**Hand-over after the visit: six-rotor crop sprayer**

The customer is the workshop of a farming college. It trains growers and lends machines to smallholders whose plots are too wet or steep to walk with a knapsack. They want a battery-electric drone with six rotors that sprays crops, 30 a year for the college and its partners. It has to be cheap. Students will repair it with a hacksaw, a drill and hand tools, using stock from the local metal dealer.

What they need:

- Carry 2.2 kg of liquid and fly for six minutes, hovering on about 1,000 W.
- Run on the packs they own: 22.2 V, 6 Ah, 150 x 92 x 32 mm, 880 g, each with an XT90 plug and an 80 A slow fuse.
- Spray the whole load within five minutes, at about 3 bar in the line. No dripping when spraying stops. The pressure side must hold 4 bar.
- Stronger drives may follow. The liquid container should then hold at least 5 litres, and it and its supports must take 160 N downwards.
- Each rotor's mount must take 20 N of lift.
- Land fully loaded at 0.5 m/s on a flat board or concrete.
- Stand in a bay 1.3 m wide under a shelf at 550 mm, with the propellers on.
- Weigh no more than 5 kg without liquid, so that one student can carry it.
- Be filled, drained and have its filter cleaned without tools, as it stands. They stock size 45 canister caps.
- Never start from the transmitter alone while somebody is filling it.

It works in spray mist and dust and is rinsed with water afterwards. It flies by ordinary radio control and should come home if the link drops.

Processes and suppliers are open.

The designer's answer:

## What 2.2 kg of liquid asks of the rotors

My mass budget is 3.8 kg dry, but the pieces as drawn add up to an estimated 4.7 kg. I size for the heavier figure: 6.9 kg loaded, or 11.3 N per rotor in hover.

The brief's 1,000 W would be 1,000 W / 22.2 V = 45 A. At 6.9 kg I expect more: full thrust draws 96 A and lifts 1.57 times the weight, so hover needs about 96 / 1.57^1.5 = 49 A, or 1,090 W. Six minutes then take 4.9 Ah of the pack's 6 Ah.

The load cases are:

- 20 N up at one motor
- 160 N down on the tank
- a loaded landing at 0.5 m/s: 0.5 x 6.9 x 0.5² = 0.86 J
- 4 bar in the spray line

## Fitting six discs into a 1.3 m bay

| Choice | Option | At the brief's limits | Result |
|---|---|---|---|
| Propeller, 34 mm between discs | 305 mm | hover power rises by 356/305, to about 1,170 W; 88% of the pack in six minutes | too hungry |
| | 406 mm | 1,286 mm tip to tip, 7 mm free each side | no room to carry it in |
| | **356 mm** | 1,136 mm tip to tip, 82 mm free each side | chosen |
| Arms | round carbon tube | lighter, but needs clamps and isn't dealer stock | lost |
| | **16 x 16 x 1 aluminium tube** | sawn, drilled and bolted straight through | chosen |
| Landing | four tube legs | 4 x 370 mm of arm tube adds 240 g before brackets | lost |
| | **pump box on a foam rim** | the pump needs a housing anyway | chosen |

The motors stand on a 390 mm radius, which also puts neighbours 390 mm apart. The box costs stability: it is only 152 mm wide.

## Direct drive, and how much is in hand

Each motor is a bought 380 rpm/V outrunner that carries its propeller directly. It is rated at 0.27 N m, with a peak of 0.4 N m. I estimate 106 N of lift from all six at peak, which is 1.57 times the loaded weight. At the brief's 5 kg dry limit it would still be 1.5 times. With the current capped at the fuse's 80 A, the 94 N left are 1.39 and 1.33 times.

Torque follows thrust, so hover needs about 0.4 / 1.57 = 0.255 N m, and 0.4 / 1.5 = 0.27 N m at 5 kg dry. That sets the stator's length. One of 18 mm, rated at 0.2 N m, would be a quarter short; 25 mm gives about 0.2 x 25 / 18 = 0.28 N m, for 0.2 kg more on the six motors. Winding temperature over a full flight must still be measured. The open cap lets air through the windings.

Lift pulls the shaft upwards, and a clip under the lower of its two ball bearings holds it. Anticlockwise rotors have right-hand nuts and clockwise ones left-hand nuts, so drag tightens them all.

## Arms that a student can replace

Two 1.5 mm plates hold each arm by M3 studs at radii of 48 and 96 mm. With 20 N at the motor, the outer stud section sees 20 x 294 = 5,880 N mm. With its holes taken out, the tube has about 1,750 mm⁴, giving 28 MPa. Taken as clamped there, the arm bends about 1.1 mm at the motor.

A 15 mm sleeve round each bolt or stud stands on the tube's bottom wall, so tightening doesn't crush the tube.

## Hanging the tank, and standing on it

Tank, battery and hub are stacked one above the other. Four hangers, 20 x 3 mm, carry the tank. Their tops bolt to the battery tray and their feet to ledges on the box.

At 160 N each hanger takes 40 N. Its top tab has a 35.5 mm lever, so 1,420 N mm / 30 mm³ = 47 MPa. 5052-H32 yields at about 193 MPa.

The foam rim has about 7,600 mm² and bears 0.08 MPa when squeezed by a quarter. That is 610 N after 2.5 mm, by which point it has absorbed roughly the landing energy. If all of it passed up the hangers, the same sum gives about 180 MPa. The tray would see an estimated 170 MPa in 1.2 mm sheet, and sees 170 / 1.25² = 109 MPa in its 1.5 mm. The hangers' margin is thin.

The tank measures about 6.6 litres inside, of which over 6 can be filled, for the later drives. A moulded waist line marks today's 2.2 litres. The filler leans 40 degrees to the rear, behind the tray, so a funnel stands clear.

## A spray line that shuts itself

The floor falls to a 24 mm sump. From there liquid runs through a three-way cock and a strainer to a 12 V diaphragm pump. Cock handle and strainer bowl stand out of the box's rear wall.

The pump gives 0.5 l/min at 3 bar: 2.5 W of hydraulic work from a 10 W motor. It empties 2.2 litres in 4.4 minutes.

A sprung 8 mm ball stops the drip. The spring, 3.3 mm compressed at 0.22 N/mm, presses with 0.73 N on a 13.3 mm² seat, so it opens at 0.55 bar. The liquid's own head is under 0.02 bar.

## Materials and processes at 30 a year

| Pieces | Material | Process and what it asks |
|---|---|---|
| Hub and motor plates | 6061-T6, 1.5 mm | laser; flat outlines |
| Arms | 6063-T6 tube | saw, drill and mill; straight pieces |
| Tray, hangers, bars, box | 5052-H32, 1 to 3 mm | laser and brake; bend radii and corner reliefs |
| Tank | HDPE, 1.8 mm | rotational moulding; 12 mm outer corners, necks welded on. A blow mould wouldn't pay |
| Dome | ABS, 1.05 mm | vacuum forming; walls lean inwards |
| Swan neck, dome lugs, rear panel | PA12 | powder printing; no tool |
| Valve body, nozzle holders | acetal | turning, and milling for the valve body |
| Propeller adapters, nuts | 7075-T6, 6061-T6 | turning and milling |
| Foot | closed-cell foam, 10 mm | laser |
| Circuit boards | FR4 | etched, assembled and coated |

Motors, propellers, speed controllers, pump, cock, strainer, receivers and connectors are bought.

## Wires near a compass, hoses near a propeller

Six 30 A speed controllers lie between the hub plates, each behind a 20 A fuse. Phase wires run inside the arms. The two battery leads lie 5.6 mm apart, so their fields largely cancel at the compass, in the receiver some 65 mm above.

The flight controller floats on four gel dampers at about 30 Hz, while the rotors hover at 70 Hz. The boards are coated against mist.

The motors stay off until a button at the aircraft has been pressed and the transmitter's arming switch is on. Each disarming cancels the press, or the transmitter alone could restart them at a refill. A press before filling would leave the same gap, so fill only with the battery plug out. The keyed battery plug isolates the drives.

The 6 mm hoses push into their ports. The delivery hose runs along the right side of the box, far below the discs.

## From the ground up

The box is fitted out first. Tank and hangers go on its ledges, then the tray and lower plate. The arms drop over their studs, and the upper plate locks them with twelve nuts. The board stack, battery, dome and propellers follow.

To change an arm, take off the dome and the twelve nuts, unplug the leads that run down from the boards, lift the upper plate clear (it stays threaded on the pump's lead) and unplug the arm's three connectors. The battery slides out to the rear.

## Check against the brief

| Target | Verdict |
|---|---|
| 2.2 kg, six minutes, 1,000 W | to be tested; hover needs 0.255 N m of the motors' 0.27 N m, and 4.9 Ah of the pack's 6 Ah, at an estimated 1,090 W. That is 9% over the brief's figure: about 0.4 kg must come off, or the college must agree to it |
| Their pack | met for size (92 x 32 mm in a tray 107 mm wide and 38 mm high above its mat, open to the rear), plug and hover current (49 A under the 80 A fuse); full thrust would exceed its fuse rating, so the controller caps it, to be tested with the firmware |
| Empty in five minutes at 3 bar | to be tested; 4.4 min if the nozzles pass the pump's flow |
| No drip; 4 bar | to be tested |
| 5 litres later | met for volume, over 6 litres; landing with that load isn't covered, and must be worked out before stronger drives are fitted |
| 160 N on the tank | to be tested; hangers 47 MPa, tray and ledges unproven |
| 20 N at a rotor | to be tested with the box clamped down, as a rotor gives only 106 / 6 = 18 N in flight. With a 1.2 mm tray and a 0.8 mm box, estimates put one of them at yield between 14 and 22 N. The tray is therefore 1.5 mm and the box 1 mm: at least 14 x 1.25² = 22 N, for 0.1 kg more. That margin is thin. The arm sees 28 MPa |
| Landing at 0.5 m/s | to be tested; a 10 cm drop would bend tray and hangers |
| 1.3 m bay, 550 mm shelf | met: 1,136 and 490 mm |
| 5 kg dry | to be weighed; estimated 4.7 kg |
| Fill, drain, clean without tools; size 45 cap | met: cap, cock and strainer bowl turn by hand; the drain hose ends 47 mm above the ground, so it needs a shallow pan |
| No start from the transmitter alone | open: after a press before filling, only the pulled battery plug prevents it. A switch at the filler cap must keep the motors off while it is open; it isn't in the model yet. Then to be tested with the firmware |
| Return on lost link | to be tested with the firmware |
| Mist, dust and rinsing | to be tested; boards are coated and speed controllers potted, but the sealing of motor bearings, pump motor and plugs must first be settled with their makers |
| Repair with hand tools | met for the arms, whose slot can be drilled and filed; missed for folded, printed, moulded, formed and turned pieces, which are ordered as spares, if the college agrees |
| Cheap, 30 a year | not costed; bought parts, made pieces and the tank's mould must be priced before release |

Three hazards stay open until their controller rules are written and tested:

- The tank can be overfilled beyond what the drives lift. The controller refuses take-off above 55 A.
- Standing free, the empty aircraft tips when one rotor pulls 46 N x 76 / 466 = 7.5 N. Never run up a single rotor. The flight controller holds a lone rotor to idle, well under 7 N.
- Full thrust draws about 6 x 16 = 96 A, above the pack's 80 A slow fuse, which typically bears a fifth too much for minutes, but not for good. A blown fuse would drop the aircraft, so the controller caps the total at 80 A, leaving 106 x (80 / 96)^(2/3) = 94 N of lift.

The model that follows notes the four controller rules, but the firmware isn't written yet. Next:

1. Choose a maker for the motors, settle the sealing with the makers, price the parts and the tank's mould, then run the tests in the table; release waits for all of these.
2. Add the filler cap's switch to the model, then write and test its firmware and the four controller rules (press cancelled at disarming, no take-off above 55 A, lone rotor at idle, 80 A in total); release waits for them too.
3. Ask the college about the spares and the 1,090 W; release waits for its answers, as a no would change the pieces ordered as spares, or the weight.

design.py (build123d, millimetres) builds the pieces and their assembly, and ends with product, the parts list, where each made piece names the folder of its shop programs. Its other words: bodies: what moves as one, the first standing still; joins: how the copies of a body hold; joints: a tree, each at 0 in the pose drawn; holds_by: the pair that keeps a setting, or hand, or load; flexible: thin and springy; stops: copies that meet at the end of a range; springs: their two ends; cables: drawn only; order: each copy with the way it comes from, and how far; show: about six seconds of the product at work; comes_out: pulls right out; in_place: wound, tied or threaded where it sits; carries: the load of its use; yearly: how many are made in a year; spec: the ratings, loads, sizes and flows of such a product; drives: what moves each axis; tools: tool points with their payload; balances: it walks, flies, swims or balances. Part 1 of 3:

FILE: design.py
"""Six-rotor crop sprayer: square tube arms between two hub plates, a tank in hangers, and a pump box on a foam rim to land on."""
import functools
import math
from itertools import combinations

from build123d import *


# ---- frame ----
BEARINGS = range(0, 360, 60)  # of the arms; the nose lies between the last two
BAYS = range(30, 360, 60)  # the rooms between the arms
MOTOR_R = 390
ARM, ARM_WALL = 16, 1  # square tube
ARM_IN, ARM_OUT = 41, 413  # radii of the tube's ends
ARM_TOP = 388
ARM_BOTTOM = ARM_TOP - ARM
PLATE_T = 1.5
DECK_Z = ARM_TOP + PLATE_T  # top of the upper hub plate and of the motor plates
BELLY_Z = ARM_BOTTOM - PLATE_T  # underside of the lower hub plate
ROOT_BOLTS = (48, 96)
TIP_BOLTS = (332, 362)
M3_CLEAR, M3_STUD_HOLE, M3_CLINCH_HOLE = 3.4, 3, 4.2
SLEEVE_D, SLEEVE_BORE, SLEEVE_HOLE = 5.5, M3_CLEAR, 5.6  # goes in from above and stands on the bottom wall
SLEEVE_L = ARM - ARM_WALL
KEY_HOLE = 6.5  # passes the head of a motor screw
SLOT_R, SLOT_DROP, SLOT_L, SLOT_H = 79.5, 1.5, 25, 8  # for the phase wires' grommet
PAD_R, TAIL_R, TAIL_L = 20, 8, 74  # teardrop motor plate
SHAFT_RELIEF = 8
HEX_R, HEX_CORNER = 106, 8  # lower hub plate
TONGUE_W, TONGUE_END = 84, 109  # carries the rear panel
DISC_R, HUB_OPENING = 104, 40  # upper hub plate
WINDOW_IN, WINDOW_OUT, SPOKE = 43, 82, 24
DRAIN_R, DRAIN_D = 55, 4

MOTOR_D, MOTOR_H = 38, 53
FOOT_D, CARRIER_T = 32, 5
RING_Z, CAP_Z, RING_T = 6, 39, 1.3
MOTOR_HOLES = [(9.5, 0), (-9.5, 0), (0, 12.5), (0, -12.5)]
TUBE_D, TUBE_TOP = 14, 40
STATOR_D, STATOR_Z, STATOR_H, TEETH, POLES = 31, 10, 25, 12, 14
SHAFT_D, PILOT_L = 5, 5
BALL_RACE_D, BALL_RACE_W, INNER_RACE_D = 11, 5, 6.9  # bearing 685
RACE_Z = (2, TUBE_TOP - BALL_RACE_W)
VENTS = 6

# ---- propeller and its adapter ----
ADAPTER_D, ADAPTER_H = 17, 13
STUD_D, STUD_PITCH, STUD_L, STUD_PLAIN, RELIEF_D, RELIEF_W = 6, 1, 19, 6, 4.6, 2.5  # M6 propeller seat, left-handed on the clockwise rotors
ADAPTER_PCD, ADAPTER_FLOOR, M2_CLEAR, M2_SINK = 11, 4, 2.4, 4.2
PILOT_DEPTH = 7
SERRATIONS, SERRATION_IN, SERRATION_DEPTH = (45, 75, 165, 195, 285, 315), 5.5, 0.4
PROP_HUB_D, PROP_HUB_H = 20, 8
# radius, chord, thickness, pitch angle, leading edge ahead of the blade's axis
BLADE = [(6, 13, 6, 6, 6), (18, 16, 5.5, 17, 7), (32, 26, 4.6, 23, 10), (48, 37, 4, 21, 13), (64, 42, 3.6, 18, 14), (84, 40, 3.2, 15, 14),
         (104, 35, 2.8, 13, 13), (124, 30, 2.3, 11, 11), (144, 24, 1.9, 9, 9), (160, 19, 1.5, 8, 7), (171, 14, 1.2, 8, 5), (178, 5, 0.8, 7, 1)]
BLADE_ANGLES = (85, 147, 45, 25, -5, 59)
NUT_D, NUT_H, NUT_BAND, NUT_FLANK_R, NUT_TIP_R = 18, 25, 6, 29, 4
NUT_THREAD, NUT_DRILL, TOMMY_Z, TOMMY_D = 11, 14, 19, 3
TOMMY_SPOT, TOMMY_L = 4, 9  # the cross hole runs between two like spot faces, so the drill starts square and the nut stays balanced
SEAT_Z = MOTOR_H + ADAPTER_H
NUT_Z = SEAT_Z + PROP_HUB_H + PLATE_T

# ---- dome ----
DOME_R, DOME_H, DOME_T = 112, 83, 1.05
DOME_Z = ARM_TOP + 0.3  # its rim just clears the arms
SEAM_W, SEAM_DEPTH = 5, 1.2
TOOL_RISE = 6  # the forming tool goes on below the rim
PANEL_TURN = (348, 28, 60)  # how the football's pattern lies: about z, y and z again
LUG_X, LUG_Y, LUG_W, LUG_H = 95, 16, 9, 11  # the screws lie beside the tank, where a straight driver passes
LUG_BACK, LUG_ARCH = 20, (9, 6.5)  # glued between two seams, and clear of the arm's nut

# ---- battery tray ----
EDGE_BREAK = 0.2  # brushed on the cut edges of tray and base box, which are too limp to tumble
TRAY_W, TRAY_H, TRAY_T = 110, 44, 1.5
TRAY_FRONT, TRAY_REAR = -94, 128
TRAY_CHIN, NOSE_Z = -58, 24  # the floor rises from the chin to the nose
TAIL_Z, TAIL_START = 24, 100  # the walls are lower behind the hub
TAB_W, TAB_L, TAB_DROP = 13, 18, 5
CHIN_RELIEF = 6.4  # round-ended, beside the walls
TRAY_WINDOW = (52, 112)  # cools the battery
TRAY_Z = BELLY_Z - TRAY_H
TAB_X = ROOT_BOLTS[0]
TAB_YS = [side * ROOT_BOLTS[1] * math.sin(math.radians(60)) for side in (-1, 0, 1)]
BATTERY, BATTERY_Y, MAT_T = (92, 150, 32), 29, 3
STRAP_YS, STRAP_W, STRAP_T = (-10, 75), 20, 1.5
STRAP_X = BATTERY[0] / 2 + STRAP_T / 2
BATTERY_Z = TRAY_Z + TRAY_T + MAT_T
STOP_SCREW_Y, STOP_SCREW_Z = -61, 19  # the screw in each side wall
STOP_H, STOP_EAR, STOP_PAD = 16, 18, (88, 15, MAT_T)  # the battery's front stop
STOP_Y = BATTERY_Y - BATTERY[1] / 2 - MAT_T

# ---- tank and hangers ----
TANK_W, TANK_L, TANK_H, TANK_R, TANK_Z = 170, 260, 159, 12, 106
TANK_WALL, NECK_FLANGE, NECK_FOOT = 1.8, 4, 2  # moulded by rotation, with welded necks
SHOULDER_Y, SHOULDER_ANGLE = 58, 24
WAIST_Z, WAIST_DEPTH = 50, 1.4  # the fill line: 2.2 litres, read through the wall
SPOUT_D, SPOUT_L, SPOUT_ROUND, SPOUT_Y, SPOUT_Z, SPOUT_ANGLE = 66, 70, 6, 144, 148, 40  # rises from the shoulder to behind the battery tray
FILLER_D, FILLER_H, FILLER_HOLE, FILLER_BORE, FILLER_PITCH = 45, 16, 40, 35.7, 4  # closure size 45
SUMP_W, SUMP_L, SUMP_DEPTH, SUMP_FLAT, SUMP_Y = 96, 200, 24, 44, -20  # the floor falls to it from all sides
OUTLET_D, OUTLET_H, OUTLET_HOLE = 18, 12, 14
HANGER_W, HANGER_T, HANGER_Y, HANGER_BEND = 20, 3, 39, 4
HANGER_TAB, HANGER_FOOT = 40, 55  # where the ends stop, from the middle
HANGER_SCREW_X, HANGER_STUD_X = 48, 64  # in the tray and in the box
BAR_T, BAR_EAR, BAR_BEND, BAR_HOLE, BAR_SLOT = 1.5, 20, 2, 13, 5.4  # the slots take up the tank's scatter
BAR_Z = TANK_Z + TANK_H - HANGER_T
CORNERS = [(sx, sy) for sx in (1, -1) for sy in (-1, 1)]
LEDGE_STUDS = [(sx * HANGER_STUD_X, sy * HANGER_Y) for sx, sy in CORNERS]

# ---- base box, pump and spray head ----
BOX_W, BOX_L, BOX_T, BOX_BEND = 152, 222, 1, 1
BOX_Z, FOOT_W = 10, 11  # a foam rim, flush under the walls, takes the landing
BOX_H, BOX_LEDGE = TANK_Z - BOX_Z, 17  # tank and hangers stand on the side walls' ledges
END_H = BOX_H - 2  # the end walls reach nearly to the tank
BOX_FLOOR = BOX_Z + BOX_T
RAIL_H, RAIL_T, RAIL_FRONT, RAIL_REAR, RAIL_SCREW_Y = 15, 2, -104, 48, 15
SIDE_HOLE_Y, SIDE_HOLE_Z, SIDE_HOLE_D = 82, 19, 10
ANGLE_LEG, ANGLE_L, ANGLE_Z = 10, 70, 18  # in the box's corners
BOX_WINDOW, BOX_WINDOW_Y, DRIVER_HOLE = (108, 128), 31, 10  # drains the box and gives a hand room
HOSE_SLOT_Y, LEAD_HOLE_Z, DRAIN_HOLE = 71.5, 80, 8  # grommets in the side walls
COCK_X, FILTER_X, UNIT_Z, UNIT_HOLE = -36, 30, 50, 26  # cock and line strainer are worked from behind the box
UNIT_SCREW, UNIT_PORT, UNIT_REACH, COCK_PLUG = 19, 18, 22, 12
BOWL_D, BOWL_L, BOWL_THREAD, BOWL_SEAL, SCREEN_D, SCREEN_BORE = 24, 28, (20, 1.5, 8), 1.2, 9, 7.5
UNIT_Y = BOX_L / 2 - BOX_T - UNIT_PORT
PUMP_Y, PUMP_H, PUMP_HEAD, PUMP_CAN, PUMP_PORTS = -70, 31, (-14, 36), (-60, 29), (0, 22)
PUMP_FEET, MOUNT_H, PORT_MOUTH, THROW = [(x, y) for x in (-44, 44) for y in (-24, 24)], 9, 36, 0.8
PUMP_Z = BOX_FLOOR + PUMP_H
HOSE_D, HOSE_BORE, HOSE_INSERT = 6, 4, 14
G18_D, G18_PITCH, G18_L, G18_DRILL = 9.73, 0.907, 6, 8.8  # G1/8 ports
FITTING_H, ELBOW_H, ELBOW_REACH = 19, 13, 20
VALVE_D, VALVE_L, VALVE_FLAT, VALVE_ROUND, VALVE_Y, VALVE_Z = 32, 55, 15, 9, -114, 97
VALVE_AT = (BOX_W / 2 + RAIL_T + VALVE_FLAT, VALVE_Y, VALVE_Z)  # middle of its front face
VALVE_BORE, VALVE_DEPTH, THROAT, BALL_D, BALL_LIFT = 10, 30, 3, 8, 2
VALVE_SCREWS, FLANGE_X, INLET_DEPTH = (18, 38), 11.5, 11
RAIL_HOLES = [*[VALVE_Y + y for y in VALVE_SCREWS], RAIL_SCREW_Y]
DRILL_HALF_ANGLE = math.radians(59)
BALL_Y = VALVE_DEPTH + VALVE_BORE / 2 / math.tan(DRILL_HALF_ANGLE) - BALL_D / 2 / math.sin(DRILL_HALF_ANGLE)
SPRING_D, SPRING_WIRE, SPRING_COILS, SPRING_FREE, SPIGOT_L = 7, 0.5, 9, 22, 7
SPRING_L = BALL_Y - math.sqrt((BALL_D / 2) ** 2 - (SPRING_D / 2 - SPRING_WIRE) ** 2) - SPIGOT_L
NECK_D, NECK_BORE, NECK_STRAIGHT, NECK_R, NECK_ANGLE, FLANGE_T = 16, 5, 20, 72, 45, 4
BRANCH_Y, BRANCH_L, BOSS_D, BOSS_L, BOSS_OUT = 23, 25.5, 20, 17.5, 4.5
PORT_D, PORT_PITCH, PORT_INSERT, PORT_DEPTH = 10, 1.5, (12, 12.7), 15  # M10 in a heat-set insert, 12.6 over its knurl
GASKET_T, GASKET_SET = 2, 1.5  # soft flat gaskets, squeezed by a quarter, bed into the printed faces
PORT_GASKET, FLANGE_GASKET = (18, 10, GASKET_T), (15, 10, GASKET_T)  # the first reaches past its insert
RECESS_D, RECESS_DEPTH = 17.4, GASKET_SET  # behind the flange
HOLDER_D, HOLDER_H = 26, 21
HOLDER_STUD, HOLDER_BORE, TIP_D, TIP_THREAD, TIP_TAP, TIP_DRILL = 13, 4, 6, 9, 11, 13

# ---- electrics ---- all
PCB_T, BOARD_HOLE = 1.6, 3.2
PDB_AF, SPACER, PDB_STUD_R = 74, 3, 26
PDB_Z = ARM_BOTTOM + SPACER
PDB_TOP = PDB_Z + PCB_T
BATTERY_PAD, AUX_PAD = (5.5, 6), (10.5, -19)
XT30_R, XT30_PITCH, XT30_BODY, XT30_NOSE, XT30_PLUG = 28.5, 5, 8.05, (6, 8.8, 4), (13.7, 10.2, 5.2)  # keyed supply connectors; lengths run from the pins
BATTERY_HOLE, XT30_HOLE = 3.6, 1.9  # for 10 AWG, and for the sockets' pins
ESC, ESC_R, ESC_V, TAPE_T = (22, 34, 7), 72, 7, 2  # its middle lies ESC_R out along the bay and ESC_V across
ESC_Z = ARM_BOTTOM + TAPE_T
PHASE_PITCH, PHASE_Z, BULLET_D, BULLET_SLEEVE, BULLET_L, BULLET_PIN = 6, 4, 3, 4, 8, 6  # the bullets pass beside the crush sleeves
TIE_V, TIE_W, TIE_T = 14, 2.5, 1
STACK_PITCH, STANDOFF, STANDOFF_THREAD, BOARD = 45, 20, 8, 64
STACK = [(sx * STACK_PITCH / 2, sy * STACK_PITCH / 2) for sx, sy in CORNERS]
REGULATOR_Z = DECK_Z + SPACER
DAMPER_D, DAMPER_H, DAMPER_STUD = 7, 10, 7  # controller and compass float on them at about 30 Hz, the rotors hover at 70
DAMPER_Z = REGULATOR_Z + PCB_T + STANDOFF
CONTROLLER_Z = DAMPER_Z + DAMPER_H
SENSOR_Z, SENSOR_T = CONTROLLER_Z + PCB_T + STANDOFF, 2
SENSOR_TOP = SENSOR_Z + SENSOR_T
# sockets at the boards' edges: the way that each faces, and its place along that edge
REGULATOR_SOCKETS = {"battery": (270, 0), "pump": (180, -9), "link": (180, 7)}
CONTROLLER_SOCKETS = {30: (0, 12), "radio": (0, 0), 330: (0, -12), "lamp": (90, 14), 90: (90, 4.5), "safety": (90, -5), 150: (180, -12), 210: (180, 12), "link": (180, 0),
                      270: (270, 9), "satellite": (270, -7)}
GPS_D, GPS_H, RECEIVER, RECEIVER_R = 54, 13, (34, 20, 11), 72
PANEL_T, PANEL_SKIN, PANEL_SCREW_X, PANEL_Z = 12, 3, 37, ARM_BOTTOM + 8.5  # the rear panel between the hub plates
SOCKET, SOCKET_FLANGE, SOCKET_SCREW_X, SOCKET_X = (22, 21, 11), (40, 3, 14), 15.5, 16  # panel-mount XT90
PLUG_NOSE, PLUG_L = (19.6, 11, 8.6), 16
BUTTON_X, LAMP_X, BARREL_D, BARREL_PITCH, BARREL_L, BUTTON_STROKE = -12, -26, 8, 0.75, 14, 1.5  # safety button and status lamp
PUMP_LEAD = (-87.5, 45)  # where the pump's lead drops through the hub

UP = (Align.CENTER, Align.CENTER, Align.MIN)
DOWN = (Align.CENTER, Align.CENTER, Align.MAX)


def polar(r, angle):
    return r * math.cos(math.radians(angle)), r * math.sin(math.radians(angle))


def half_section(*corners, plane=Plane.XZ):
    """The face that a round piece is revolved from."""
    with BuildSketch(plane) as section:
        with BuildLine():
            Polyline(*corners, close=True)
        make_face()
    return section.sketch


def drill_point(d):
    return d / 2 / math.tan(DRILL_HALF_ANGLE)


def strip(corners, thickness, radii, plane=Plane.XZ):
    """Section of a bent strip: its outer face runs anticlockwise through the corners, with these inner bend radii."""
    outer = [Vector(*c) for c in corners]
    normals = [Vector(-(b - a).Y, (b - a).X).normalized() for a, b in zip(outer, outer[1:])]
    inner = [p + (m + n) * (thickness / (1 + m.dot(n))) for p, m, n in zip(outer, normals[:1] + normals, normals + normals[-1:])]
    with BuildSketch(plane) as section:
        with BuildLine():
            Polyline(*outer, *inner[::-1], close=True)
        make_face()
        for p, q, r in zip(outer[1:-1], inner[1:-1], radii):
            fillet(section.vertices().sort_by_distance(q)[0], r)
            fillet(section.vertices().sort_by_distance(p)[0], r + thickness)
    return section.sketch


def cut_edges(sheet, thickness):
    """The square edges along both sides of a sheet piece's outline and openings; screw and stud holes keep theirs."""
    normals = {}
    for face in sheet.faces():
        for edge in face.edges():
            normals.setdefault(edge, []).append(face.normal_at(edge.center()))
    square = [edge for edge, pair in normals.items() if abs(pair[0].dot(pair[-1])) < 0.5 and abs(edge.length - thickness) > 0.01]
    return [edge for edge in square if not (edge.is_closed and 2 * edge.radius < M3_CLINCH_HOLE)]


# ================================================================ frame
def make_arm():
    """Along x from its root; the top wall is at +z, the grommet's slot at +y."""
    with BuildPart() as arm:
        with BuildSketch(Plane.YZ):
            Rectangle(ARM, ARM)
            Rectangle(ARM - 2 * ARM_WALL, ARM - 2 * ARM_WALL, mode=Mode.SUBTRACT)
        extrude(amount=ARM_OUT - ARM_IN)
        with Locations(*[(r - ARM_IN, 0, 0) for r in ROOT_BOLTS + TIP_BOLTS]):
            Cylinder(SLEEVE_HOLE / 2, ARM, align=UP, mode=Mode.SUBTRACT)
            Cylinder(M3_CLEAR / 2, ARM, align=DOWN, mode=Mode.SUBTRACT)
        with Locations(*[(MOTOR_R + x - ARM_IN, 0, 0) for x, _ in MOTOR_HOLES[:2]]):
            Cylinder(M3_CLEAR / 2, ARM, align=UP, mode=Mode.SUBTRACT)
            Cylinder(KEY_HOLE / 2, ARM, align=DOWN, mode=Mode.SUBTRACT)
        with BuildSketch(Plane.XZ):
            with Locations((SLOT_R - ARM_IN, -SLOT_DROP)):
                SlotOverall(SLOT_L, SLOT_H)
        extrude(amount=-ARM, mode=Mode.SUBTRACT)
    return arm.part


def make_arm_bush():
    """Keeps the phase wires off the tube's sawn end, at z = 0."""
    with BuildPart() as bush:
        Box(ARM, ARM, 1.5, align=UP)
        Box(ARM - 2 * ARM_WALL + 0.04, ARM - 2 * ARM_WALL + 0.04, 8, align=DOWN)
        with BuildSketch():
            RectangleRounded(ARM - 4, ARM - 4, 2)
        extrude(amount=8, both=True, mode=Mode.SUBTRACT)
    return bush.part


def make_crush_sleeve():
    with BuildPart() as sleeve:
        Cylinder(SLEEVE_D / 2, SLEEVE_L, align=UP)
        Hole(SLEEVE_BORE / 2)
    return sleeve.part


def make_motor_plate():
    flank = 90 + math.degrees(math.asin((PAD_R - TAIL_R) / TAIL_L))
    (x1, y1), (x2, y2) = polar(PAD_R, flank), polar(TAIL_R, flank)
    with BuildPart() as plate:
        with BuildSketch():
            with BuildLine():
                ThreePointArc((x1, -y1), (PAD_R, 0), (x1, y1))
                Line((x1, y1), (x2 - TAIL_L, y2))
                ThreePointArc((x2 - TAIL_L, y2), (-TAIL_L - TAIL_R, 0), (x2 - TAIL_L, -y2))
                Line((x2 - TAIL_L, -y2), (x1, -y1))
            make_face()
        extrude(amount=PLATE_T)
        with Locations(*MOTOR_HOLES, *[(r - MOTOR_R, 0) for r in TIP_BOLTS]):
            Hole(M3_CLEAR / 2)
        Hole(SHAFT_RELIEF / 2)
    return plate.part


def make_lower_plate():
    with BuildPart() as plate:
        with BuildSketch() as outline:
            RegularPolygon(HEX_R, 6)
            fillet(outline.vertices(), HEX_CORNER)
            with Locations((0, TONGUE_END - 20)):
                RectangleRounded(TONGUE_W, 40, 4)
            with PolarLocations(ESC_R, 6, BAYS[0]):
                with Locations(*[(side * (ESC[0] + TIE_T) / 2, TIE_V) for side in (-1, 1)]):
                    SlotOverall(TIE_W + 3, TIE_T + 1.5, rotation=90, mode=Mode.SUBTRACT)
            with Locations(*DOME_SCREWS):
                Circle(KEY_HOLE / 2 + 0.5, mode=Mode.SUBTRACT)  # lets a driver reach the dome's screws
        extrude(amount=PLATE_T)
        with Locations(*TRAY_STUDS):
            Hole(M3_CLEAR / 2)
        with Locations(*HUB_STUDS, *PDB_STUDS):
            Hole(M3_STUD_HOLE / 2)
        with PolarLocations(DRAIN_R, 6, BAYS[0]):
            Hole(DRAIN_D / 2)
        with Locations(*[(side * PANEL_SCREW_X, TONGUE_END - PANEL_T / 2) for side in (-1, 1)]):
            Hole(M3_CLEAR / 2)
    return plate.part


def make_upper_plate():
    half = [u * math.tan(math.radians(30)) - SPOKE / 2 / math.cos(math.radians(30)) for u in (WINDOW_IN, WINDOW_OUT)]
    with BuildSketch() as window:
        Polygon((WINDOW_IN, -half[0]), (WINDOW_OUT, -half[1]), (WINDOW_OUT, half[1]), (WINDOW_IN, half[0]), align=None)
        fillet(window.vertices(), 6)
    with BuildPart() as plate:
        with BuildSketch():
            Circle(DISC_R)
            with PolarLocations(0, 6, BAYS[0]):
                add(window.sketch, mode=Mode.SUBTRACT)
        extrude(amount=PLATE_T)
        for r in ROOT_BOLTS:
            with PolarLocations(r, 6):
                Hole(M3_CLEAR / 2)
        with Locations(*DOME_SCREWS):
            Hole(M3_CLEAR / 2)
        with Locations(*STACK):
            Hole(M3_STUD_HOLE / 2)
        with Locations(PUMP_LEAD):
            Hole(3)  # for a 6 mm grommet
        Hole(HUB_OPENING / 2)
    return plate.part


# ================================================================ dome
def football_seams():
    """The ninety edges of a truncated icosahedron, as pairs of unit vectors."""
    rise = math.atan(0.5)
    poles = [Vector(0, 0, 1), *[Vector(*polar(math.cos(rise), a), math.sin(rise)) for a in range(0, 360, 72)]]
    poles = [p.rotate(Axis.Z, PANEL_TURN[2]).rotate(Axis.Y, PANEL_TURN[1]).rotate(Axis.Z, PANEL_TURN[0]) for p in poles]
    poles += [-p for p in poles]
    knots = [(a * 2 + b).normalized() for a in poles for b in poles if 0.4 < a.dot(b) < 0.5]
    return [(a, b) for a, b in combinations(knots, 2) if a.dot(b) > 0.9]


@functools.cache
def football(sink, low):
    """The dome's face, sink under the outside, as a solid from the height low up. The rim is at z = 0."""
    r, centre = DOME_R - sink, Vector(0, 0, DOME_H - DOME_R)
    seams = [(a, b) for a, b in football_seams() if centre.Z + r * max(a.Z, b.Z) > low - SEAM_W]
    knots = {tuple(round(c, 6) for c in k): k for seam in seams for k in seam}.values()
    with BuildPart() as ball:
        with Locations(centre):
            Sphere(r, arc_size1=-30, align=None)
        grooves = []
        for a, b in seams:
            axis = a.cross(b)
            vee = half_section((r - SEAM_DEPTH, 0), (r + SEAM_DEPTH, -SEAM_W), (r + SEAM_DEPTH, SEAM_W), plane=Plane(centre, a, a.cross(axis)))
            grooves.append(Solid.revolve(vee.face(), a.get_angle(b), Axis(centre, axis)))
        add([Solid.make_cone(0.6, SEAM_W + 1, 2 * SEAM_DEPTH + 0.1, Plane(centre + k * (r - SEAM_DEPTH - 0.1), z_dir=k)) for k in knots], mode=Mode.SUBTRACT)
        add(grooves, mode=Mode.SUBTRACT)
        split(bisect_by=Plane.XY.offset(low))
    return ball.part


def make_dome():
    with BuildPart() as dome:
        add(football(0, 0))
        add(football(DOME_T, -TOOL_RISE), mode=Mode.SUBTRACT)
    return dome.part


def make_dome_lug():
    """Stands on the upper plate, astride an arm's nut."""
    with BuildPart() as lug:
        with BuildSketch():
            RectangleRounded(LUG_W, 2 * LUG_Y + LUG_W, 3)
            Rectangle(DOME_R - LUG_X, LUG_BACK, align=(Align.MIN, Align.CENTER))
        extrude(amount=LUG_H)
        with Locations((-LUG_X, 0, DOME_Z + DOME_H - DOME_R - DECK_Z)):
            Sphere(DOME_R - DOME_T - 0.1, rotation=(0, 0, 180), mode=Mode.INTERSECT)
        Box(LUG_W + 3, *LUG_ARCH, align=UP, mode=Mode.SUBTRACT)
        with Locations((0, -LUG_Y), (0, LUG_Y)):
            Cylinder(2, 7, align=UP, mode=Mode.SUBTRACT)  # heat-set insert M3
    return lug.part


# ================================================================ motor (bought complete)
def make_motor_carrier():
    seat = BALL_RACE_D / 2
    with BuildPart() as carrier:
        revolve(half_section((seat, 0), (FOOT_D / 2, 0), (MOTOR_D / 2 - 1, CARRIER_T - 1.5), (MOTOR_D / 2 - 1, CARRIER_T), (TUBE_D / 2 + 0.8, CARRIER_T),
                             (TUBE_D / 2 + 0.8, STATOR_Z), (TUBE_D / 2, STATOR_Z), (TUBE_D / 2, TUBE_TOP), (seat, TUBE_TOP), (seat, RACE_Z[1]),
                             (seat - 1, RACE_Z[1]), (seat - 1, RACE_Z[0] + BALL_RACE_W), (seat, RACE_Z[0] + BALL_RACE_W)), Axis.Z)
        with Locations(*MOTOR_HOLES):
            Cylinder(1.5, CARRIER_T, align=UP, mode=Mode.SUBTRACT)
        with PolarLocations(12, 4, 45):
            Cylinder(2.8, CARRIER_T, align=UP, mode=Mode.SUBTRACT)  # air
        with Locations((MOTOR_D / 2 - 2, 0, 1)):
            Box(10, 8.4, CARRIER_T, align=UP, mode=Mode.SUBTRACT)  # the leads leave here
    return carrier.part


def stator_lamination():
    with BuildSketch() as lamination:
        Circle(STATOR_D / 2)
        Circle(STATOR_D / 2 - 1.1, mode=Mode.SUBTRACT)
        with PolarLocations(STATOR_D / 2, TEETH, 180 / TEETH):
            Rectangle(4, 1.6, mode=Mode.SUBTRACT)
        with PolarLocations(11.5, TEETH):
            Rectangle(6.5, 2.2)
        Circle(TUBE_D / 2 + 1.8)
        Circle(TUBE_D / 2, mode=Mode.SUBTRACT)
    return lamination.sketch


def make_motor_stator():
    with BuildPart() as stator:
        extrude(stator_lamination(), STATOR_H)
    return stator.part


def make_motor_winding():
    with BuildPart() as coil:
        with BuildSketch(Plane.YZ.offset(9.2)):
            RectangleRounded(4.4, STATOR_H + 4, 2)
        with BuildSketch(Plane.YZ.offset(13.8)):
            RectangleRounded(6.6, STATOR_H + 6, 3)
        loft()
        Box(2 * STATOR_D, 2.3, STATOR_H + 0.1, mode=Mode.SUBTRACT)
    with BuildPart() as winding:
        with Locations((0, 0, -3.6)):
            Cylinder(12.5, 1.6, align=UP)  # links between the coils
            Cylinder(11.2, 1.6, align=UP, mode=Mode.SUBTRACT)
        with Locations((0, 0, STATOR_H / 2)):
            with PolarLocations(0, TEETH):
                add(coil.part)
    return winding.part


def make_ring(outside, bore, width):
    with BuildPart() as ring:
        Cylinder(outside / 2, width, align=UP)
        Hole(bore / 2)
    return ring.part


def make_motor_magnets():
    outside = MOTOR_D / 2 - RING_T
    with BuildPart() as magnets:
        Cylinder(outside, STATOR_H + 1, align=UP)
        Hole(STATOR_D / 2 + 0.3)
        with PolarLocations(outside, POLES):
            Box(6, 1.6, STATOR_H, align=UP, mode=Mode.SUBTRACT)  # the spacer ring at the top keeps them apart
    return magnets.part


def make_motor_cap():
    r, h = MOTOR_D / 2, MOTOR_H - CAP_Z
    with BuildPart() as cap:
        with BuildSketch(Plane.XZ):
            with BuildLine():
                Polyline((r, 3), (r, 0), (r - RING_T, 0), (r - RING_T, -2), (r - 2.6, -2), (r - 2.6, 3), (8, 8), (4.4, 8), (INNER_RACE_D / 2, TUBE_TOP - CAP_Z),
                         (SHAFT_D / 2, TUBE_TOP - CAP_Z), (SHAFT_D / 2, h), (9, h), (10, h - 2.5))
                RadiusArc((10, h - 2.5), (r, 3), 14)
            make_face()
        revolve(axis=Axis.Z)
        with BuildSketch(Plane.XY.offset(3)):
            with PolarLocations(16, VENTS, 30):
                RectangleRounded(11, 6.5, 2.5)
        extrude(amount=h, mode=Mode.SUBTRACT)
        with Locations((0, 0, h)):
            with PolarLocations(ADAPTER_PCD / 2, 3):
                Hole(1, 5)
    return cap.part


def make_motor_shaft():
    with BuildPart() as shaft:
        with Locations((0, 0, 0.3)):
            Cylinder(SHAFT_D / 2, MOTOR_H + PILOT_L - 0.3, align=UP)
        chamfer(shaft.edges().filter_by(GeomType.CIRCLE), 0.3)
        with Locations((0, 0, RACE_Z[0])):
            add(make_motor_clip(), mode=Mode.SUBTRACT)
    return shaft.part


def make_motor_clip():
    with BuildPart() as clip:
        Cylinder(3.5, 0.7, align=DOWN)
        Hole(2)
        with Locations((4.3, 0)):
            Box(3, 2.6, 2, mode=Mode.SUBTRACT)
    return clip.part


# ================================================================ propeller
def make_adapter():
    r, s, top = ADAPTER_D / 2, STUD_D / 2, ADAPTER_H + STUD_L
    relief = ADAPTER_H + STUD_PLAIN
    with BuildPart() as adapter:
        revolve(half_section((0, PILOT_DEPTH + drill_point(SHAFT_D)), (SHAFT_D / 2, PILOT_DEPTH), (SHAFT_D / 2, 0.3), (SHAFT_D / 2 + 0.3, 0), (r - 0.3, 0), (r, 0.3),
                             (r, ADAPTER_H - 0.3), (r - 0.3, ADAPTER_H), (s, ADAPTER_H), (s, relief), (RELIEF_D / 2, relief), (RELIEF_D / 2, relief + RELIEF_W),
                             (s, relief + RELIEF_W), (s, top - 0.7), (s - 0.7, top), (0, top)), Axis.Z)
        with Locations((0, 0, ADAPTER_H)):
            with PolarLocations(ADAPTER_PCD / 2, 3):
                CounterBoreHole(M2_CLEAR / 2, M2_SINK / 2, ADAPTER_H - ADAPTER_FLOOR)
        for a in SERRATIONS:  # bite into the propeller's hub
            start = Vector(*polar(SERRATION_IN, a), ADAPTER_H)
            vee = half_section((0, -SERRATION_DEPTH), (2 * SERRATION_DEPTH, SERRATION_DEPTH), (-2 * SERRATION_DEPTH, SERRATION_DEPTH), plane=Plane(start, polar(1, a + 90), polar(1, a)))
            extrude(vee, r, dir=polar(1, a), mode=Mode.SUBTRACT)
    return adapter.part


def aerofoil(r, chord, thick, angle, ahead, hand):
    """A cambered section across the blade at radius r; hand 1 leads toward +y."""
    def point(f, side):
        half = 5 * thick * (0.2969 * math.sqrt(f) - 0.126 * f - 0.3516 * f ** 2 + 0.2843 * f ** 3 - 0.1015 * f ** 4) + 0.2 * f
        y, z = polar(ahead - f * chord, angle)
        up = side * half + 0.1 * chord * f * (1 - f) - 0.025 * chord
        return Vector(r, hand * (y - up * math.sin(math.radians(angle))), PROP_HUB_H / 2 + z + up * math.cos(math.radians(angle)))

    along = (0.03, 0.12, 0.3, 0.5, 0.75, 1)
    points = [point(f, 1) for f in along[::-1]] + [point(0, 0)] + [point(f, -1) for f in along]
    return Face(Wire([Edge.make_spline(points, parameters=list(range(len(points)))), Edge.make_line(points[-1], points[0])]))


def make_propeller(hand):
    with BuildPart() as blade:
        loft([aerofoil(*row, hand) for row in BLADE])
    with BuildPart() as propeller:
        Cylinder(PROP_HUB_D / 2, PROP_HUB_H, align=UP, rotation=(0, 0, 90))
        with PolarLocations(0, 2):
            add(blade.part)
        Hole(STUD_D / 2 + 0.05)
    return propeller.part


def make_prop_washer():
    with BuildPart() as washer:
        Cylinder(NUT_D / 2, PLATE_T, align=UP)
        Hole(STUD_D / 2 + 0.15)
    return washer.part


def nut_tangent():
    """Where the pointed nut's flank runs into its tip: radius, height."""
    flank, tip = Vector(NUT_D / 2 - NUT_FLANK_R, NUT_BAND), Vector(0, NUT_H - NUT_TIP_R)
    meet = flank + (tip - flank).normalized() * NUT_FLANK_R
    return meet.X, meet.Y


def make_pointed_nut():
    core = STUD_D / 2 - 0.5
    with BuildPart() as nut:
        with BuildSketch(Plane.XZ):
            with BuildLine():
                Polyline((0, NUT_H), (0, NUT_DRILL + drill_point(2 * core)), (core, NUT_DRILL), (core, NUT_THREAD), (STUD_D / 2, NUT_THREAD), (STUD_D / 2, 0),
                         (NUT_D / 2 - 0.3, 0), (NUT_D / 2, 0.3), (NUT_D / 2, NUT_BAND))
                RadiusArc((NUT_D / 2, NUT_BAND), nut_tangent(), -NUT_FLANK_R)
                RadiusArc(nut_tangent(), (0, NUT_H), -NUT_TIP_R)
            make_face()
        revolve(axis=Axis.Z)
        with Locations((0, 0, TOMMY_Z)):
            Cylinder(TOMMY_D / 2, NUT_D, rotation=(90, 0, 0), mode=Mode.SUBTRACT)
        with Locations(*[Location((0, side * TOMMY_L / 2, TOMMY_Z), (-side * 90, 0, 0)) for side in (-1, 1)]):
            Cylinder(TOMMY_SPOT / 2, NUT_D / 2, align=UP, mode=Mode.SUBTRACT)
    return nut.part


# ================================================================ tray, hangers and box
def make_battery_tray(brushed=True):
    w, low, bend = TRAY_W / 2, TRAY_H - TAB_DROP, 2 * TRAY_T
    chin, rise = TRAY_CHIN + 2, math.atan(NOSE_Z / (TRAY_CHIN - TRAY_FRONT))
    reliefs = [side * (w - bend - 0.4 - CHIN_RELIEF / 2) for side in (-1, 1)]
    crest = [(y + side * TAB_L / 2, z) for y in TAB_YS[::-1] for side, z in ((1, low), (1, TRAY_H), (-1, TRAY_H), (-1, low))]
    wall = half_section((chin, 0), (TRAY_REAR, 0), (TRAY_REAR, TAIL_Z), (TAIL_START, TAIL_Z), *crest, (TRAY_FRONT, low), (TRAY_FRONT, NOSE_Z), (chin, bend), plane=Plane.YZ)
    with BuildPart() as tray:
        extrude(strip([(TAB_W - w, TRAY_H), (-w, TRAY_H), (-w, 0), (w, 0), (w, TRAY_H), (w - TAB_W, TRAY_H)], TRAY_T, [TRAY_T] * 4), TRAY_REAR, both=True)
        extrude(wall, TRAY_W, both=True, mode=Mode.INTERSECT)
        extrude(strip([(TRAY_FRONT, TRAY_H - 1), (TRAY_FRONT, NOSE_Z), (TRAY_CHIN, 0), (chin, 0)], TRAY_T, [TRAY_T] * 2, Plane.YZ), w - bend - 0.5, both=True)
        with Locations(*[(x, y, TRAY_H) for x, y in TRAY_STUDS]):
            Hole(M3_STUD_HOLE / 2, 2 * TRAY_T)
        with Locations(*[(sx * HANGER_SCREW_X, sy * HANGER_Y, TRAY_T) for sx, sy in CORNERS]):
            Hole(M3_CLEAR / 2, TRAY_T)
        with Locations(*[Location((side * w, STOP_SCREW_Y, STOP_SCREW_Z), (0, side * 90, 0)) for side in (-1, 1)]):
            Hole(M3_CLEAR / 2, TRAY_T)
        with BuildSketch():
            with Locations(*[(side * STRAP_X, y) for side in (-1, 1) for y in STRAP_YS]):
                RectangleRounded(2 * STRAP_T, STRAP_W + 2, 1)
            with Locations((0, BATTERY_Y)):
                RectangleRounded(*TRAY_WINDOW, 12)
            with Locations(*[(x, chin) for x in reliefs]):
                SlotCenterToCenter(CHIN_RELIEF / 2, CHIN_RELIEF, rotation=90)
                Rectangle(CHIN_RELIEF, CHIN_RELIEF, align=(Align.CENTER, Align.MAX))
        extrude(amount=TRAY_T, mode=Mode.SUBTRACT)
        with BuildSketch(Plane((0, TRAY_CHIN, 0), (1, 0, 0), (0, math.sin(rise), math.cos(rise)))):
            with Locations(*[(side * TAB_X, (TAB_YS[0] - TRAY_CHIN) / math.cos(rise)) for side in (-1, 1)]):
                SlotOverall(9, 5, rotation=90)  # the front studs go in through these
            with Locations(*[(x, -CHIN_RELIEF / 2) for x in reliefs]):
                Rectangle(CHIN_RELIEF, 1.5 * CHIN_RELIEF)
        extrude(amount=2 * TRAY_T, both=True, mode=Mode.SUBTRACT)
        if brushed:
            chamfer(cut_edges(tray.part, TRAY_T), EDGE_BREAK)
    return tray.part


def make_battery_mat():
    with BuildPart() as mat:
        with BuildSketch():
            RectangleRounded(BATTERY[0] - 4, BATTERY[1] - 2, 3)
            RectangleRounded(*TRAY_WINDOW, 12, mode=Mode.SUBTRACT)
        extrude(amount=MAT_T)
    return mat.part


def make_battery_stop():
    """Spans the tray before the battery. It lies on its face, and its ears point to the nose."""
    w = TRAY_W / 2 - TRAY_T
    with BuildPart() as stop:
        extrude(strip([(-w, STOP_EAR), (-w, 0), (w, 0), (w, STOP_EAR)], TRAY_T, [TRAY_T] * 2), STOP_H / 2, both=True)
        fillet(stop.edges().filter_by(Axis.X).group_by(Axis.Z)[-1], 3)
        with Locations(Location((0, 0, STOP_Y - STOP_SCREW_Y), (0, 90, 0))):
            Hole(M3_CLINCH_HOLE / 2)
    return stop.part


def make_hanger():
    """Its foot's underside is at z = 0 and the tank's middle at x = 0."""
    w, h = TANK_W / 2, TRAY_Z - TANK_Z
    with BuildPart() as hanger:
        extrude(strip([(HANGER_FOOT, 0), (w, 0), (w, h), (HANGER_TAB, h)], HANGER_T, [TANK_R - HANGER_T, HANGER_BEND]), HANGER_W / 2, both=True)
        fillet(hanger.edges().filter_by(Axis.Z).filter_by(lambda e: e.center().X < HANGER_FOOT + 1), 3)
        with Locations((HANGER_SCREW_X, 0, h)):
            Hole(M3_CLINCH_HOLE / 2, HANGER_T)
        with Locations((HANGER_STUD_X, 0, HANGER_T)):
            Hole(M3_STUD_HOLE / 2, HANGER_T)
        with Locations(Location((w, 0, BAR_Z + BAR_HOLE - TANK_Z), (0, 90, 0))):
            Hole(M3_CLEAR / 2, HANGER_T)
    return hanger.part


def make_clamp_bar():
    w = TANK_W / 2 - HANGER_T
    with BuildPart() as bar:
        extrude(strip([(-w, BAR_EAR), (-w, 0), (w, 0), (w, BAR_EAR)], BAR_T, [BAR_BEND] * 2), HANGER_W / 2, both=True)
        fillet(bar.edges().filter_by(Axis.X).group_by(Axis.Z)[-1], 3)
        with BuildSketch(Plane.YZ):
            with Locations((0, BAR_HOLE)):
                SlotOverall(BAR_SLOT, M3_CLEAR, rotation=90)
        extrude(amount=TANK_W / 2, both=True, mode=Mode.SUBTRACT)
    return bar.part


def make_spray_rail():
    """Stiffens the right wall under the spray head. It lies flat: x runs to the rear, and its upper edge is at y = 0."""
    with BuildPart() as rail:
        with BuildSketch():
            with Locations(((RAIL_FRONT + RAIL_REAR) / 2, -RAIL_H / 2)):
                RectangleRounded(RAIL_REAR - RAIL_FRONT, RAIL_H, 3)
        extrude(amount=RAIL_T)
        with Locations(*[(y, VALVE_Z - TANK_Z) for y in RAIL_HOLES]):
            Hole(M3_CLEAR / 2)
    return rail.part


def make_corner_angle():
    """Ties two walls of the box together. It lies along y, with its outer corner at the origin."""
    with BuildPart() as angle:
        extrude(strip([(0, ANGLE_LEG), (0, 0), (ANGLE_LEG, 0)], BOX_T, [BOX_BEND]), ANGLE_L / 2, both=True)
    return angle.part


def make_foot():
    with BuildPart() as foot:
        with BuildSketch():
            RectangleRounded(BOX_W, BOX_L, 2)
            RectangleRounded(BOX_W - 2 * FOOT_W, BOX_L - 2 * FOOT_W, 4, mode=Mode.SUBTRACT)
            with Locations(*LEDGE_STUDS):
                Circle(DRIVER_HOLE / 2, mode=Mode.SUBTRACT)
        extrude(amount=BOX_Z)
    return foot.part


def make_base_box(brushed=True):
    w, l, bend = BOX_W / 2, BOX_L / 2, BOX_BEND + BOX_T
    with BuildPart() as box:
        extrude(strip([(BOX_LEDGE - w, BOX_H), (-w, BOX_H), (-w, 0), (w, 0), (w, BOX_H), (w - BOX_LEDGE, BOX_H)], BOX_T, [BOX_BEND] * 4), l - bend - 0.5, both=True)
        extrude(strip([(-l, END_H), (-l, 0), (l, 0), (l, END_H)], BOX_T, [BOX_BEND] * 2, Plane.YZ), w - bend - 0.5, both=True)
        for side in (-1, 1):  # between the corner reliefs the walls reach out and close the corners
            with Locations((side * (w - BOX_T / 2), 0, bend + 1.2)):
                Box(BOX_T, BOX_L, BOX_H - 2 * (bend + 1.2), align=UP)
            with Locations((0, side * (l - BOX_T / 2), bend + 1.2)):
                Box(BOX_W - 2 * BOX_T - 0.6, BOX_T, END_H - bend - 1.2, align=UP)
        with BuildSketch(Plane.YZ.offset(w - BOX_T)):  # right wall
            with Locations((SIDE_HOLE_Y, SIDE_HOLE_Z)):
                Circle(SIDE_HOLE_D / 2)
            with Locations(*[(y, VALVE_Z - BOX_Z) for y in RAIL_HOLES]):
                Circle(M3_CLEAR / 2)
            with Locations((HOSE_SLOT_Y, VALVE_Z - BOX_Z)):
                SlotOverall(SLOT_L, SLOT_H)
        extrude(amount=BOX_T, mode=Mode.SUBTRACT)
        with BuildSketch(Plane.YZ.offset(-w)):  # left wall
            with Locations(*[(y, VALVE_Z - BOX_Z) for y in RAIL_HOLES]):
                Circle(DRIVER_HOLE / 2)
            with Locations((PUMP_LEAD[1], LEAD_HOLE_Z - BOX_Z)):
                Circle(3)  # for a 6 mm grommet
            with Locations((UNIT_Y, UNIT_Z - BOX_Z)):
                Circle(DRAIN_HOLE / 2)
        extrude(amount=BOX_T, mode=Mode.SUBTRACT)
        with BuildSketch(Plane.XZ.offset(-l)):  # rear wall
            with Locations((COCK_X, UNIT_Z - BOX_Z), (FILTER_X, UNIT_Z - BOX_Z)):
                Circle(UNIT_HOLE / 2)
                with Locations((0, -UNIT_SCREW), (0, UNIT_SCREW)):
                    Circle(M3_CLEAR / 2)
        extrude(amount=BOX_T, mode=Mode.SUBTRACT)
        with Locations(*[(x, y, BOX_H) for x, y in LEDGE_STUDS]):
            Hole(M3_CLEAR / 2 + 0.3, BOX_T)  # takes up the hangers' spacing
        with BuildSketch():  # floor
            with Locations(*[(x, PUMP_Y + y) for x, y in PUMP_FEET]):
                Circle(M3_CLEAR / 2)
            with Locations(*LEDGE_STUDS):
                Circle(DRIVER_HOLE / 2)
            with Locations((0, BOX_WINDOW_Y)):
                RectangleRounded(*BOX_WINDOW, 10)
        extrude(amount=BOX_T, mode=Mode.SUBTRACT)
        if brushed:
            chamfer(cut_edges(box.part, BOX_T), EDGE_BREAK)
    return box.part


# ================================================================ tank
FILLER = Location((0, SPOUT_Y, SPOUT_Z), (-SPOUT_ANGLE, 0, 0))  # foot of the filler neck
SUMP = Location((0, SUMP_Y, -SUMP_DEPTH), (180, 0, 0))  # foot of the outlet boss


def tank_block(sink):
    """The plain rounded can, sink under its outside."""
    slope = math.radians(SHOULDER_ANGLE)
    l, top, knee = TANK_L / 2 - sink, TANK_H - sink, SHOULDER_Y - sink * math.tan(slope / 2)
    with BuildPart() as block:
        extrude(half_section((-l, sink), (l, sink), (l, top - (l - knee) * math.tan(slope)), (knee, top), (-l, top), plane=Plane.YZ), TANK_W / 2 - sink, both=True)
        fillet(block.edges(), TANK_R - sink)
    return block.part


def tank_groove(plane, width, height, floor, flank, depth, sink):
    """What a groove round the can takes away: floor wide, with flanks that rise depth over flank."""
    half = floor / 2 + sink * math.tan(math.atan(depth / flank) / 2)
    with BuildPart() as core:
        for along, under in ((-half - 2 * flank, -depth), (-half, depth), (half, depth), (half + 2 * flank, -depth)):
            with BuildSketch(plane.offset(along)):
                RectangleRounded(width - 2 * (under + sink), height - 2 * (under + sink), TANK_R - under - sink)
        loft(ruled=True)
    with BuildPart() as groove:
        with BuildSketch(plane):
            Rectangle(2 * width, 2 * height)
        extrude(amount=half + 1.5 * flank, both=True)
        add(core.part, mode=Mode.SUBTRACT)
    return groove.part


def tank_sump(sink):
    """The funnel in the floor, sink under its outside."""
    def flank(flat, rim, z):
        slope = (rim - flat) / SUMP_DEPTH
        return rim + z * slope - math.copysign(sink * math.hypot(1, slope), slope)

    with BuildPart() as sump:
        for z in (sink - SUMP_DEPTH, sink + HANGER_T + 1):
            front, rear = [flank(SUMP_Y + side * SUMP_FLAT / 2, side * SUMP_L / 2, z) for side in (-1, 1)]
            with BuildSketch(Plane.XY.offset(z)):
                with Locations((0, (front + rear) / 2)):
                    Rectangle(2 * flank(SUMP_FLAT / 2, SUMP_W / 2, z), rear - front)
        loft(ruled=True)
        fillet(sump.edges() - sump.edges().group_by(Axis.Z)[-1], TANK_R - sink)
    return sump.part


def tank_spout(sink):
    with BuildPart() as spout:
        with Locations((0, 0, -sink)):
            Cylinder(SPOUT_D / 2 - sink, SPOUT_L, align=DOWN, rotation=(0, 0, 90))
        fillet(spout.edges().filter_by(GeomType.CIRCLE).sort_by(Axis.Z)[-1], SPOUT_ROUND - sink)
    return spout.part


@functools.cache
def tank_body(sink):
    """The can with its grooves, sump and spout, as it leaves the mould; sink under its outside."""
    with BuildPart() as body:
        add(tank_block(sink))
        add(tank_groove(Plane.XY.offset(WAIST_Z), TANK_W, TANK_L, 1, 2, WAIST_DEPTH, sink), mode=Mode.SUBTRACT)
        for side in (-1, 1):
            add(tank_groove(Plane((0, side * HANGER_Y, TANK_H / 2), (1, 0, 0), (0, 1, 0)), TANK_W, TANK_H, HANGER_W + 0.4, 3.5, HANGER_T, sink), mode=Mode.SUBTRACT)
        add(tank_sump(sink))
        with Locations(FILLER):
            add(tank_spout(sink))
    return body.part


def make_tank():
    with BuildPart() as tank:
        add(tank_body(0))
        add(tank_body(TANK_WALL), mode=Mode.SUBTRACT)
        with Locations(FILLER):
            Hole(FILLER_HOLE / 2, 2 * TANK_WALL)
        with Locations(SUMP):
            Hole(OUTLET_HOLE / 2, 2 * TANK_WALL)
    return tank.part


def make_tank_neck(d, height, hole, bore):
    """A threaded neck whose flange is spin-welded to the tank at z = 0."""
    r, pilot = d / 2, hole / 2 - 0.15
    with BuildPart() as neck:
        revolve(half_section((bore / 2, -1.5), (pilot - 0.3, -1.5), (pilot, -1.2), (pilot, 0), (r + NECK_FLANGE, 0), (r + NECK_FLANGE, NECK_FOOT), (r, NECK_FOOT),
                             (r, height - 0.5), (r - 0.5, height), (bore / 2, height)), Axis.Z)
    return neck.part


def make_filler_cap():
    """The neck's end meets its liner at z = 0."""
    with BuildPart() as cap:
        with Locations((0, 0, 3.5)):
            Cylinder(FILLER_D / 2 + 3, 17, align=DOWN)
        fillet(cap.edges().filter_by(GeomType.CIRCLE).sort_by(Axis.Z)[-1], 1.5)
        with PolarLocations(FILLER_D / 2 + 3.6, 24, 7.5):
            Cylinder(1.4, 30, mode=Mode.SUBTRACT)  # grip
        with Locations((0, 0, 1.6)):
            Cylinder(FILLER_D / 2, 20, align=DOWN, mode=Mode.SUBTRACT)
    return cap.part


def make_cap_liner():
    with BuildPart() as liner:
        with Locations((0, 0, 1.6)):
            Cylinder(FILLER_D / 2 - 0.2, 2, align=DOWN)
        Hole(FILLER_HOLE / 2 - 3)
    return liner.part


# ================================================================ cock and line strainer (bought complete; z points out through the rear wall)
def unit_head(d, depth):
    """Flange, two screw bosses and two push-in side ports."""
    with BuildPart() as head:
        with BuildSketch():
            Circle(UNIT_HOLE / 2 + 2)
            SlotCenterToCenter(2 * UNIT_SCREW, 9, rotation=90)
        extrude(amount=-2.5)
        Cylinder(d / 2, depth, align=DOWN)
        with Locations((0, -UNIT_SCREW), (0, UNIT_SCREW)):
            Cylinder(3.5, 11, align=DOWN)
            Cylinder(1.15, 10, align=DOWN, mode=Mode.SUBTRACT)
        with Locations(*[Location((side * UNIT_REACH, 0, -UNIT_PORT), (0, side * 90, 0)) for side in (-1, 1)]):
            Cylinder(5.5, UNIT_REACH, align=DOWN)
            CounterBoreHole(HOSE_BORE / 2, HOSE_D / 2, HOSE_INSERT, UNIT_REACH - 4.5)
    return head.part


def make_cock_body():
    with BuildPart() as body:
        add(unit_head(COCK_PLUG + 7, UNIT_PORT + 8))
        with Locations(Location((0, 0, -UNIT_PORT - UNIT_REACH), (180, 0, 0))):  # from the tank
            Cylinder(5.5, HOSE_INSERT + 1, align=DOWN)
            CounterBoreHole(HOSE_BORE / 2, HOSE_D / 2, HOSE_INSERT, UNIT_REACH)
        Cylinder(COCK_PLUG / 2, UNIT_PORT + 6, align=DOWN, mode=Mode.SUBTRACT)
    return body.part

def make_cock_plug():
    """Its handle points the way that the liquid takes. Its seals, stops and retaining ring are not drawn"""
    with BuildPart() as plug:
        with Locations((0, 0, 0.02 - UNIT_PORT - 6)):
            Cylinder(COCK_PLUG / 2 - 0.02, UNIT_PORT + 10, align=UP)
            Cylinder(HOSE_BORE / 2, 8, align=UP, mode=Mode.SUBTRACT)
        with Locations(Location((0, 0, -UNIT_PORT), (0, 90, 0))):
            Cylinder(HOSE_BORE / 2, COCK_PLUG, align=UP, mode=Mode.SUBTRACT)
        with BuildSketch(Plane.XY.offset(3)) as handle:
            Polygon((-12, -3.5), (8, -3.5), (13, 0), (8, 3.5), (-12, 3.5), align=None)
            fillet(handle.vertices(), 1.5)
        extrude(amount=14)
    return plug.part


def make_strainer_head():
    """The inlet at -x opens outside the screen, the outlet inside it."""
    d, _, length = BOWL_THREAD
    with BuildPart() as head:
        add(unit_head(BOWL_D + 1, UNIT_PORT + 6))
        CounterBoreHole(d / 2 - 2, d / 2, length + 1, UNIT_PORT - 6)
        Cylinder(2.5, UNIT_PORT + 2, align=DOWN, mode=Mode.SUBTRACT)
        with Locations((-6.3, 0)):
            Cylinder(1.6, UNIT_PORT, align=DOWN, mode=Mode.SUBTRACT)
        with Locations(Location((0, 0, -UNIT_PORT), (0, 90, 0))):
            Cylinder(HOSE_BORE / 2, COCK_PLUG, align=UP, mode=Mode.SUBTRACT)
    return head.part


def make_strainer_bowl():
    d, _, length = BOWL_THREAD
    r = BOWL_D / 2
    with BuildPart() as bowl:
        revolve(half_section((d / 2 - 2, -length), (d / 2 - 0.5, -length), (d / 2, 0.5 - length), (d / 2, BOWL_SEAL), (r, BOWL_SEAL), (r, BOWL_L - 1), (r - 1, BOWL_L), (0, BOWL_L),
                             (0, BOWL_L - 5), (SCREEN_BORE / 2 + 0.02, BOWL_L - 5), (SCREEN_BORE / 2 + 0.02, BOWL_L - 2.5), (d / 2 - 2, BOWL_L - 2.5)), Axis.Z)
        with Locations((0, 0, 8)):
            with PolarLocations(r + 1, 8, 22.5):
                Cylinder(2.5, BOWL_L, align=UP, mode=Mode.SUBTRACT)  # grip
    return bowl.part


def make_strainer():
    with BuildPart() as strainer:
        with Locations((0, 0, 6 - UNIT_PORT)):
            add(make_ring(SCREEN_D, SCREEN_BORE, UNIT_PORT + BOWL_L - 8.5))
        with Locations(*[Location((0, 0, z), (turn, 90 - turn, 0)) for z in (-3, 4, 11, 18) for turn in (0, 90)]):
            Hole(1.6)  # the mesh
    return strainer.part


# ================================================================ spray head
def make_valve_body():
    """Along +y from its front face; the flat lies against the rail."""
    r, bore = VALVE_D / 2, VALVE_BORE / 2
    port = VALVE_L - INLET_DEPTH
    with BuildPart() as body:
        revolve(half_section((RECESS_D / 2, 0), (r - 0.5, 0), (r, 0.5), (r, VALVE_L), (G18_D / 2, VALVE_L), (G18_D / 2, VALVE_L - G18_L - 2), (G18_DRILL / 2, VALVE_L - G18_L - 2),
                             (G18_DRILL / 2, port), (THROAT / 2, port - drill_point(G18_DRILL - THROAT)), (THROAT / 2, VALVE_DEPTH + drill_point(VALVE_BORE - THROAT)),
                             (bore, VALVE_DEPTH), (bore, RECESS_DEPTH + 0.3), (bore + 0.3, RECESS_DEPTH), (RECESS_D / 2, RECESS_DEPTH), plane=Plane.XY), Axis.Y)
        fillet(body.edges().filter_by(GeomType.CIRCLE).group_by(Axis.Y)[-1].sort_by(SortBy.RADIUS)[-1], VALVE_ROUND)
        split(bisect_by=Plane.YZ.offset(-VALVE_FLAT))
        with Locations(*[Location((-VALVE_FLAT, y, 0), (0, -90, 0)) for y in VALVE_SCREWS]):
            Hole(1.5, 7)
            Hole(1.25, 8)
        with Locations(*[Location((side * FLANGE_X, 0, 0), (90, 0, 0)) for side in (-1, 1)]):
            Hole(1.5, 9.5)
            Hole(1.25, 11)
    return body.part


def nozzle_ports():
    """The faces of the swan neck's two ports, z pointing out."""
    y, z = polar(NECK_R, 90 + NECK_ANGLE)
    bend_end = Location((0, y - NECK_STRAIGHT, z - NECK_R), (90 + NECK_ANGLE, 0, 0))
    return [Location((0, -BRANCH_Y, -BRANCH_L), (180, 0, 0)), bend_end * Pos(0, 0, BOSS_OUT)]


def make_swan_neck():
    """Its flange meets the valve body at y = 0; the spigot seats the spring, and the pin stops the ball."""
    front = (nozzle_ports()[1] * Pos(0, 0, -BOSS_OUT)).position
    with BuildLine() as way:
        Line((0, 0, 0), (0, -NECK_STRAIGHT, 0))
        TangentArc((0, -NECK_STRAIGHT, 0), front, tangent=(0, -1, 0))
    with BuildPart() as neck:
        with BuildSketch(Plane.XZ):
            Circle(NECK_D / 2)
        sweep(path=way.line)
        with BuildSketch(Plane.XZ):
            Circle(VALVE_D / 2)
        extrude(amount=FLANGE_T)
        with Locations((0, -BRANCH_Y, 0)):
            Cylinder(NECK_D / 2 - 1, BRANCH_L, align=DOWN)
        with Locations(*nozzle_ports()):
            Cylinder(BOSS_D / 2, BOSS_L, align=DOWN)
        with BuildSketch(Plane.XZ):
            Circle(VALVE_BORE / 2 - 0.35)
            Rectangle(VALVE_BORE, SPRING_D, mode=Mode.INTERSECT)  # the liquid passes along the flats
        extrude(amount=-SPIGOT_L)
        with BuildSketch(Plane.XZ):
            Circle(SPRING_D / 2 - 2 * SPRING_WIRE)
        extrude(amount=BALL_D / 2 + BALL_LIFT - BALL_Y)
        with BuildSketch(Plane.XZ):
            Circle(NECK_BORE / 2)
        sweep(path=way.line, mode=Mode.SUBTRACT)
        with BuildSketch(Plane.XZ):
            Circle(NECK_BORE / 2 - 0.5)
        extrude(amount=-SPIGOT_L / 2, mode=Mode.SUBTRACT)
        with Locations((0, SPIGOT_L / 2, 0)):
            Cylinder(THROAT / 2, VALVE_BORE, mode=Mode.SUBTRACT)
        with Locations((0, -BRANCH_Y, 0)):
            Cylinder(NECK_BORE / 2 - 0.5, BRANCH_L, align=DOWN, mode=Mode.SUBTRACT)
        with Locations(*nozzle_ports()):
            Cylinder(PORT_INSERT[0] / 2, PORT_DEPTH, align=DOWN, mode=Mode.SUBTRACT)
        with BuildSketch(Plane.XZ):
            with Locations((-FLANGE_X, 0), (FLANGE_X, 0)):
                Circle(M3_CLEAR / 2)
        extrude(amount=FLANGE_T, mode=Mode.SUBTRACT)
    return neck.part


def make_nozzle_holder():
    """Its shoulder is at z = 0, the tip goes in at the top; the rim is knurled."""
    r, s, core = HOLDER_D / 2, PORT_D / 2, TIP_D / 2 - 0.5
    with BuildPart() as holder:
        revolve(half_section((HOLDER_BORE / 2, -HOLDER_STUD), (s - 1, -HOLDER_STUD), (s, 1 - HOLDER_STUD), (s, -2.5), (s - 1.1, -2.5), (s - 1.1, 0), (r - 3, 0), (r, 3),
                             (r, HOLDER_H - 4), (r - 4, HOLDER_H), (TIP_D / 2, HOLDER_H), (TIP_D / 2, HOLDER_H - TIP_TAP), (core, HOLDER_H - TIP_TAP),
                             (core, HOLDER_H - TIP_DRILL), (HOLDER_BORE / 2, HOLDER_H - TIP_DRILL - drill_point(2 * core - HOLDER_BORE))), Axis.Z)
    return holder.part


def make_nozzle_tip():
    with BuildPart() as tip:
        with BuildSketch():
            RegularPolygon(5, 6, major_radius=False)
        extrude(amount=3)
        Cylinder(3.5, 5, align=UP)
        Cylinder(TIP_D / 2, TIP_THREAD, align=DOWN)
        with Locations((0, 0, 3.5)):
            Cylinder(1.6, TIP_THREAD + 4, align=DOWN, mode=Mode.SUBTRACT)  # swirl chamber
        Hole(0.4)
    return tip.part


def make_valve_spring():
    with BuildPart() as spring:
        Cylinder(SPRING_D / 2, SPRING_L, align=UP)
        Hole(SPRING_D / 2 - SPRING_WIRE)
    return spring.part
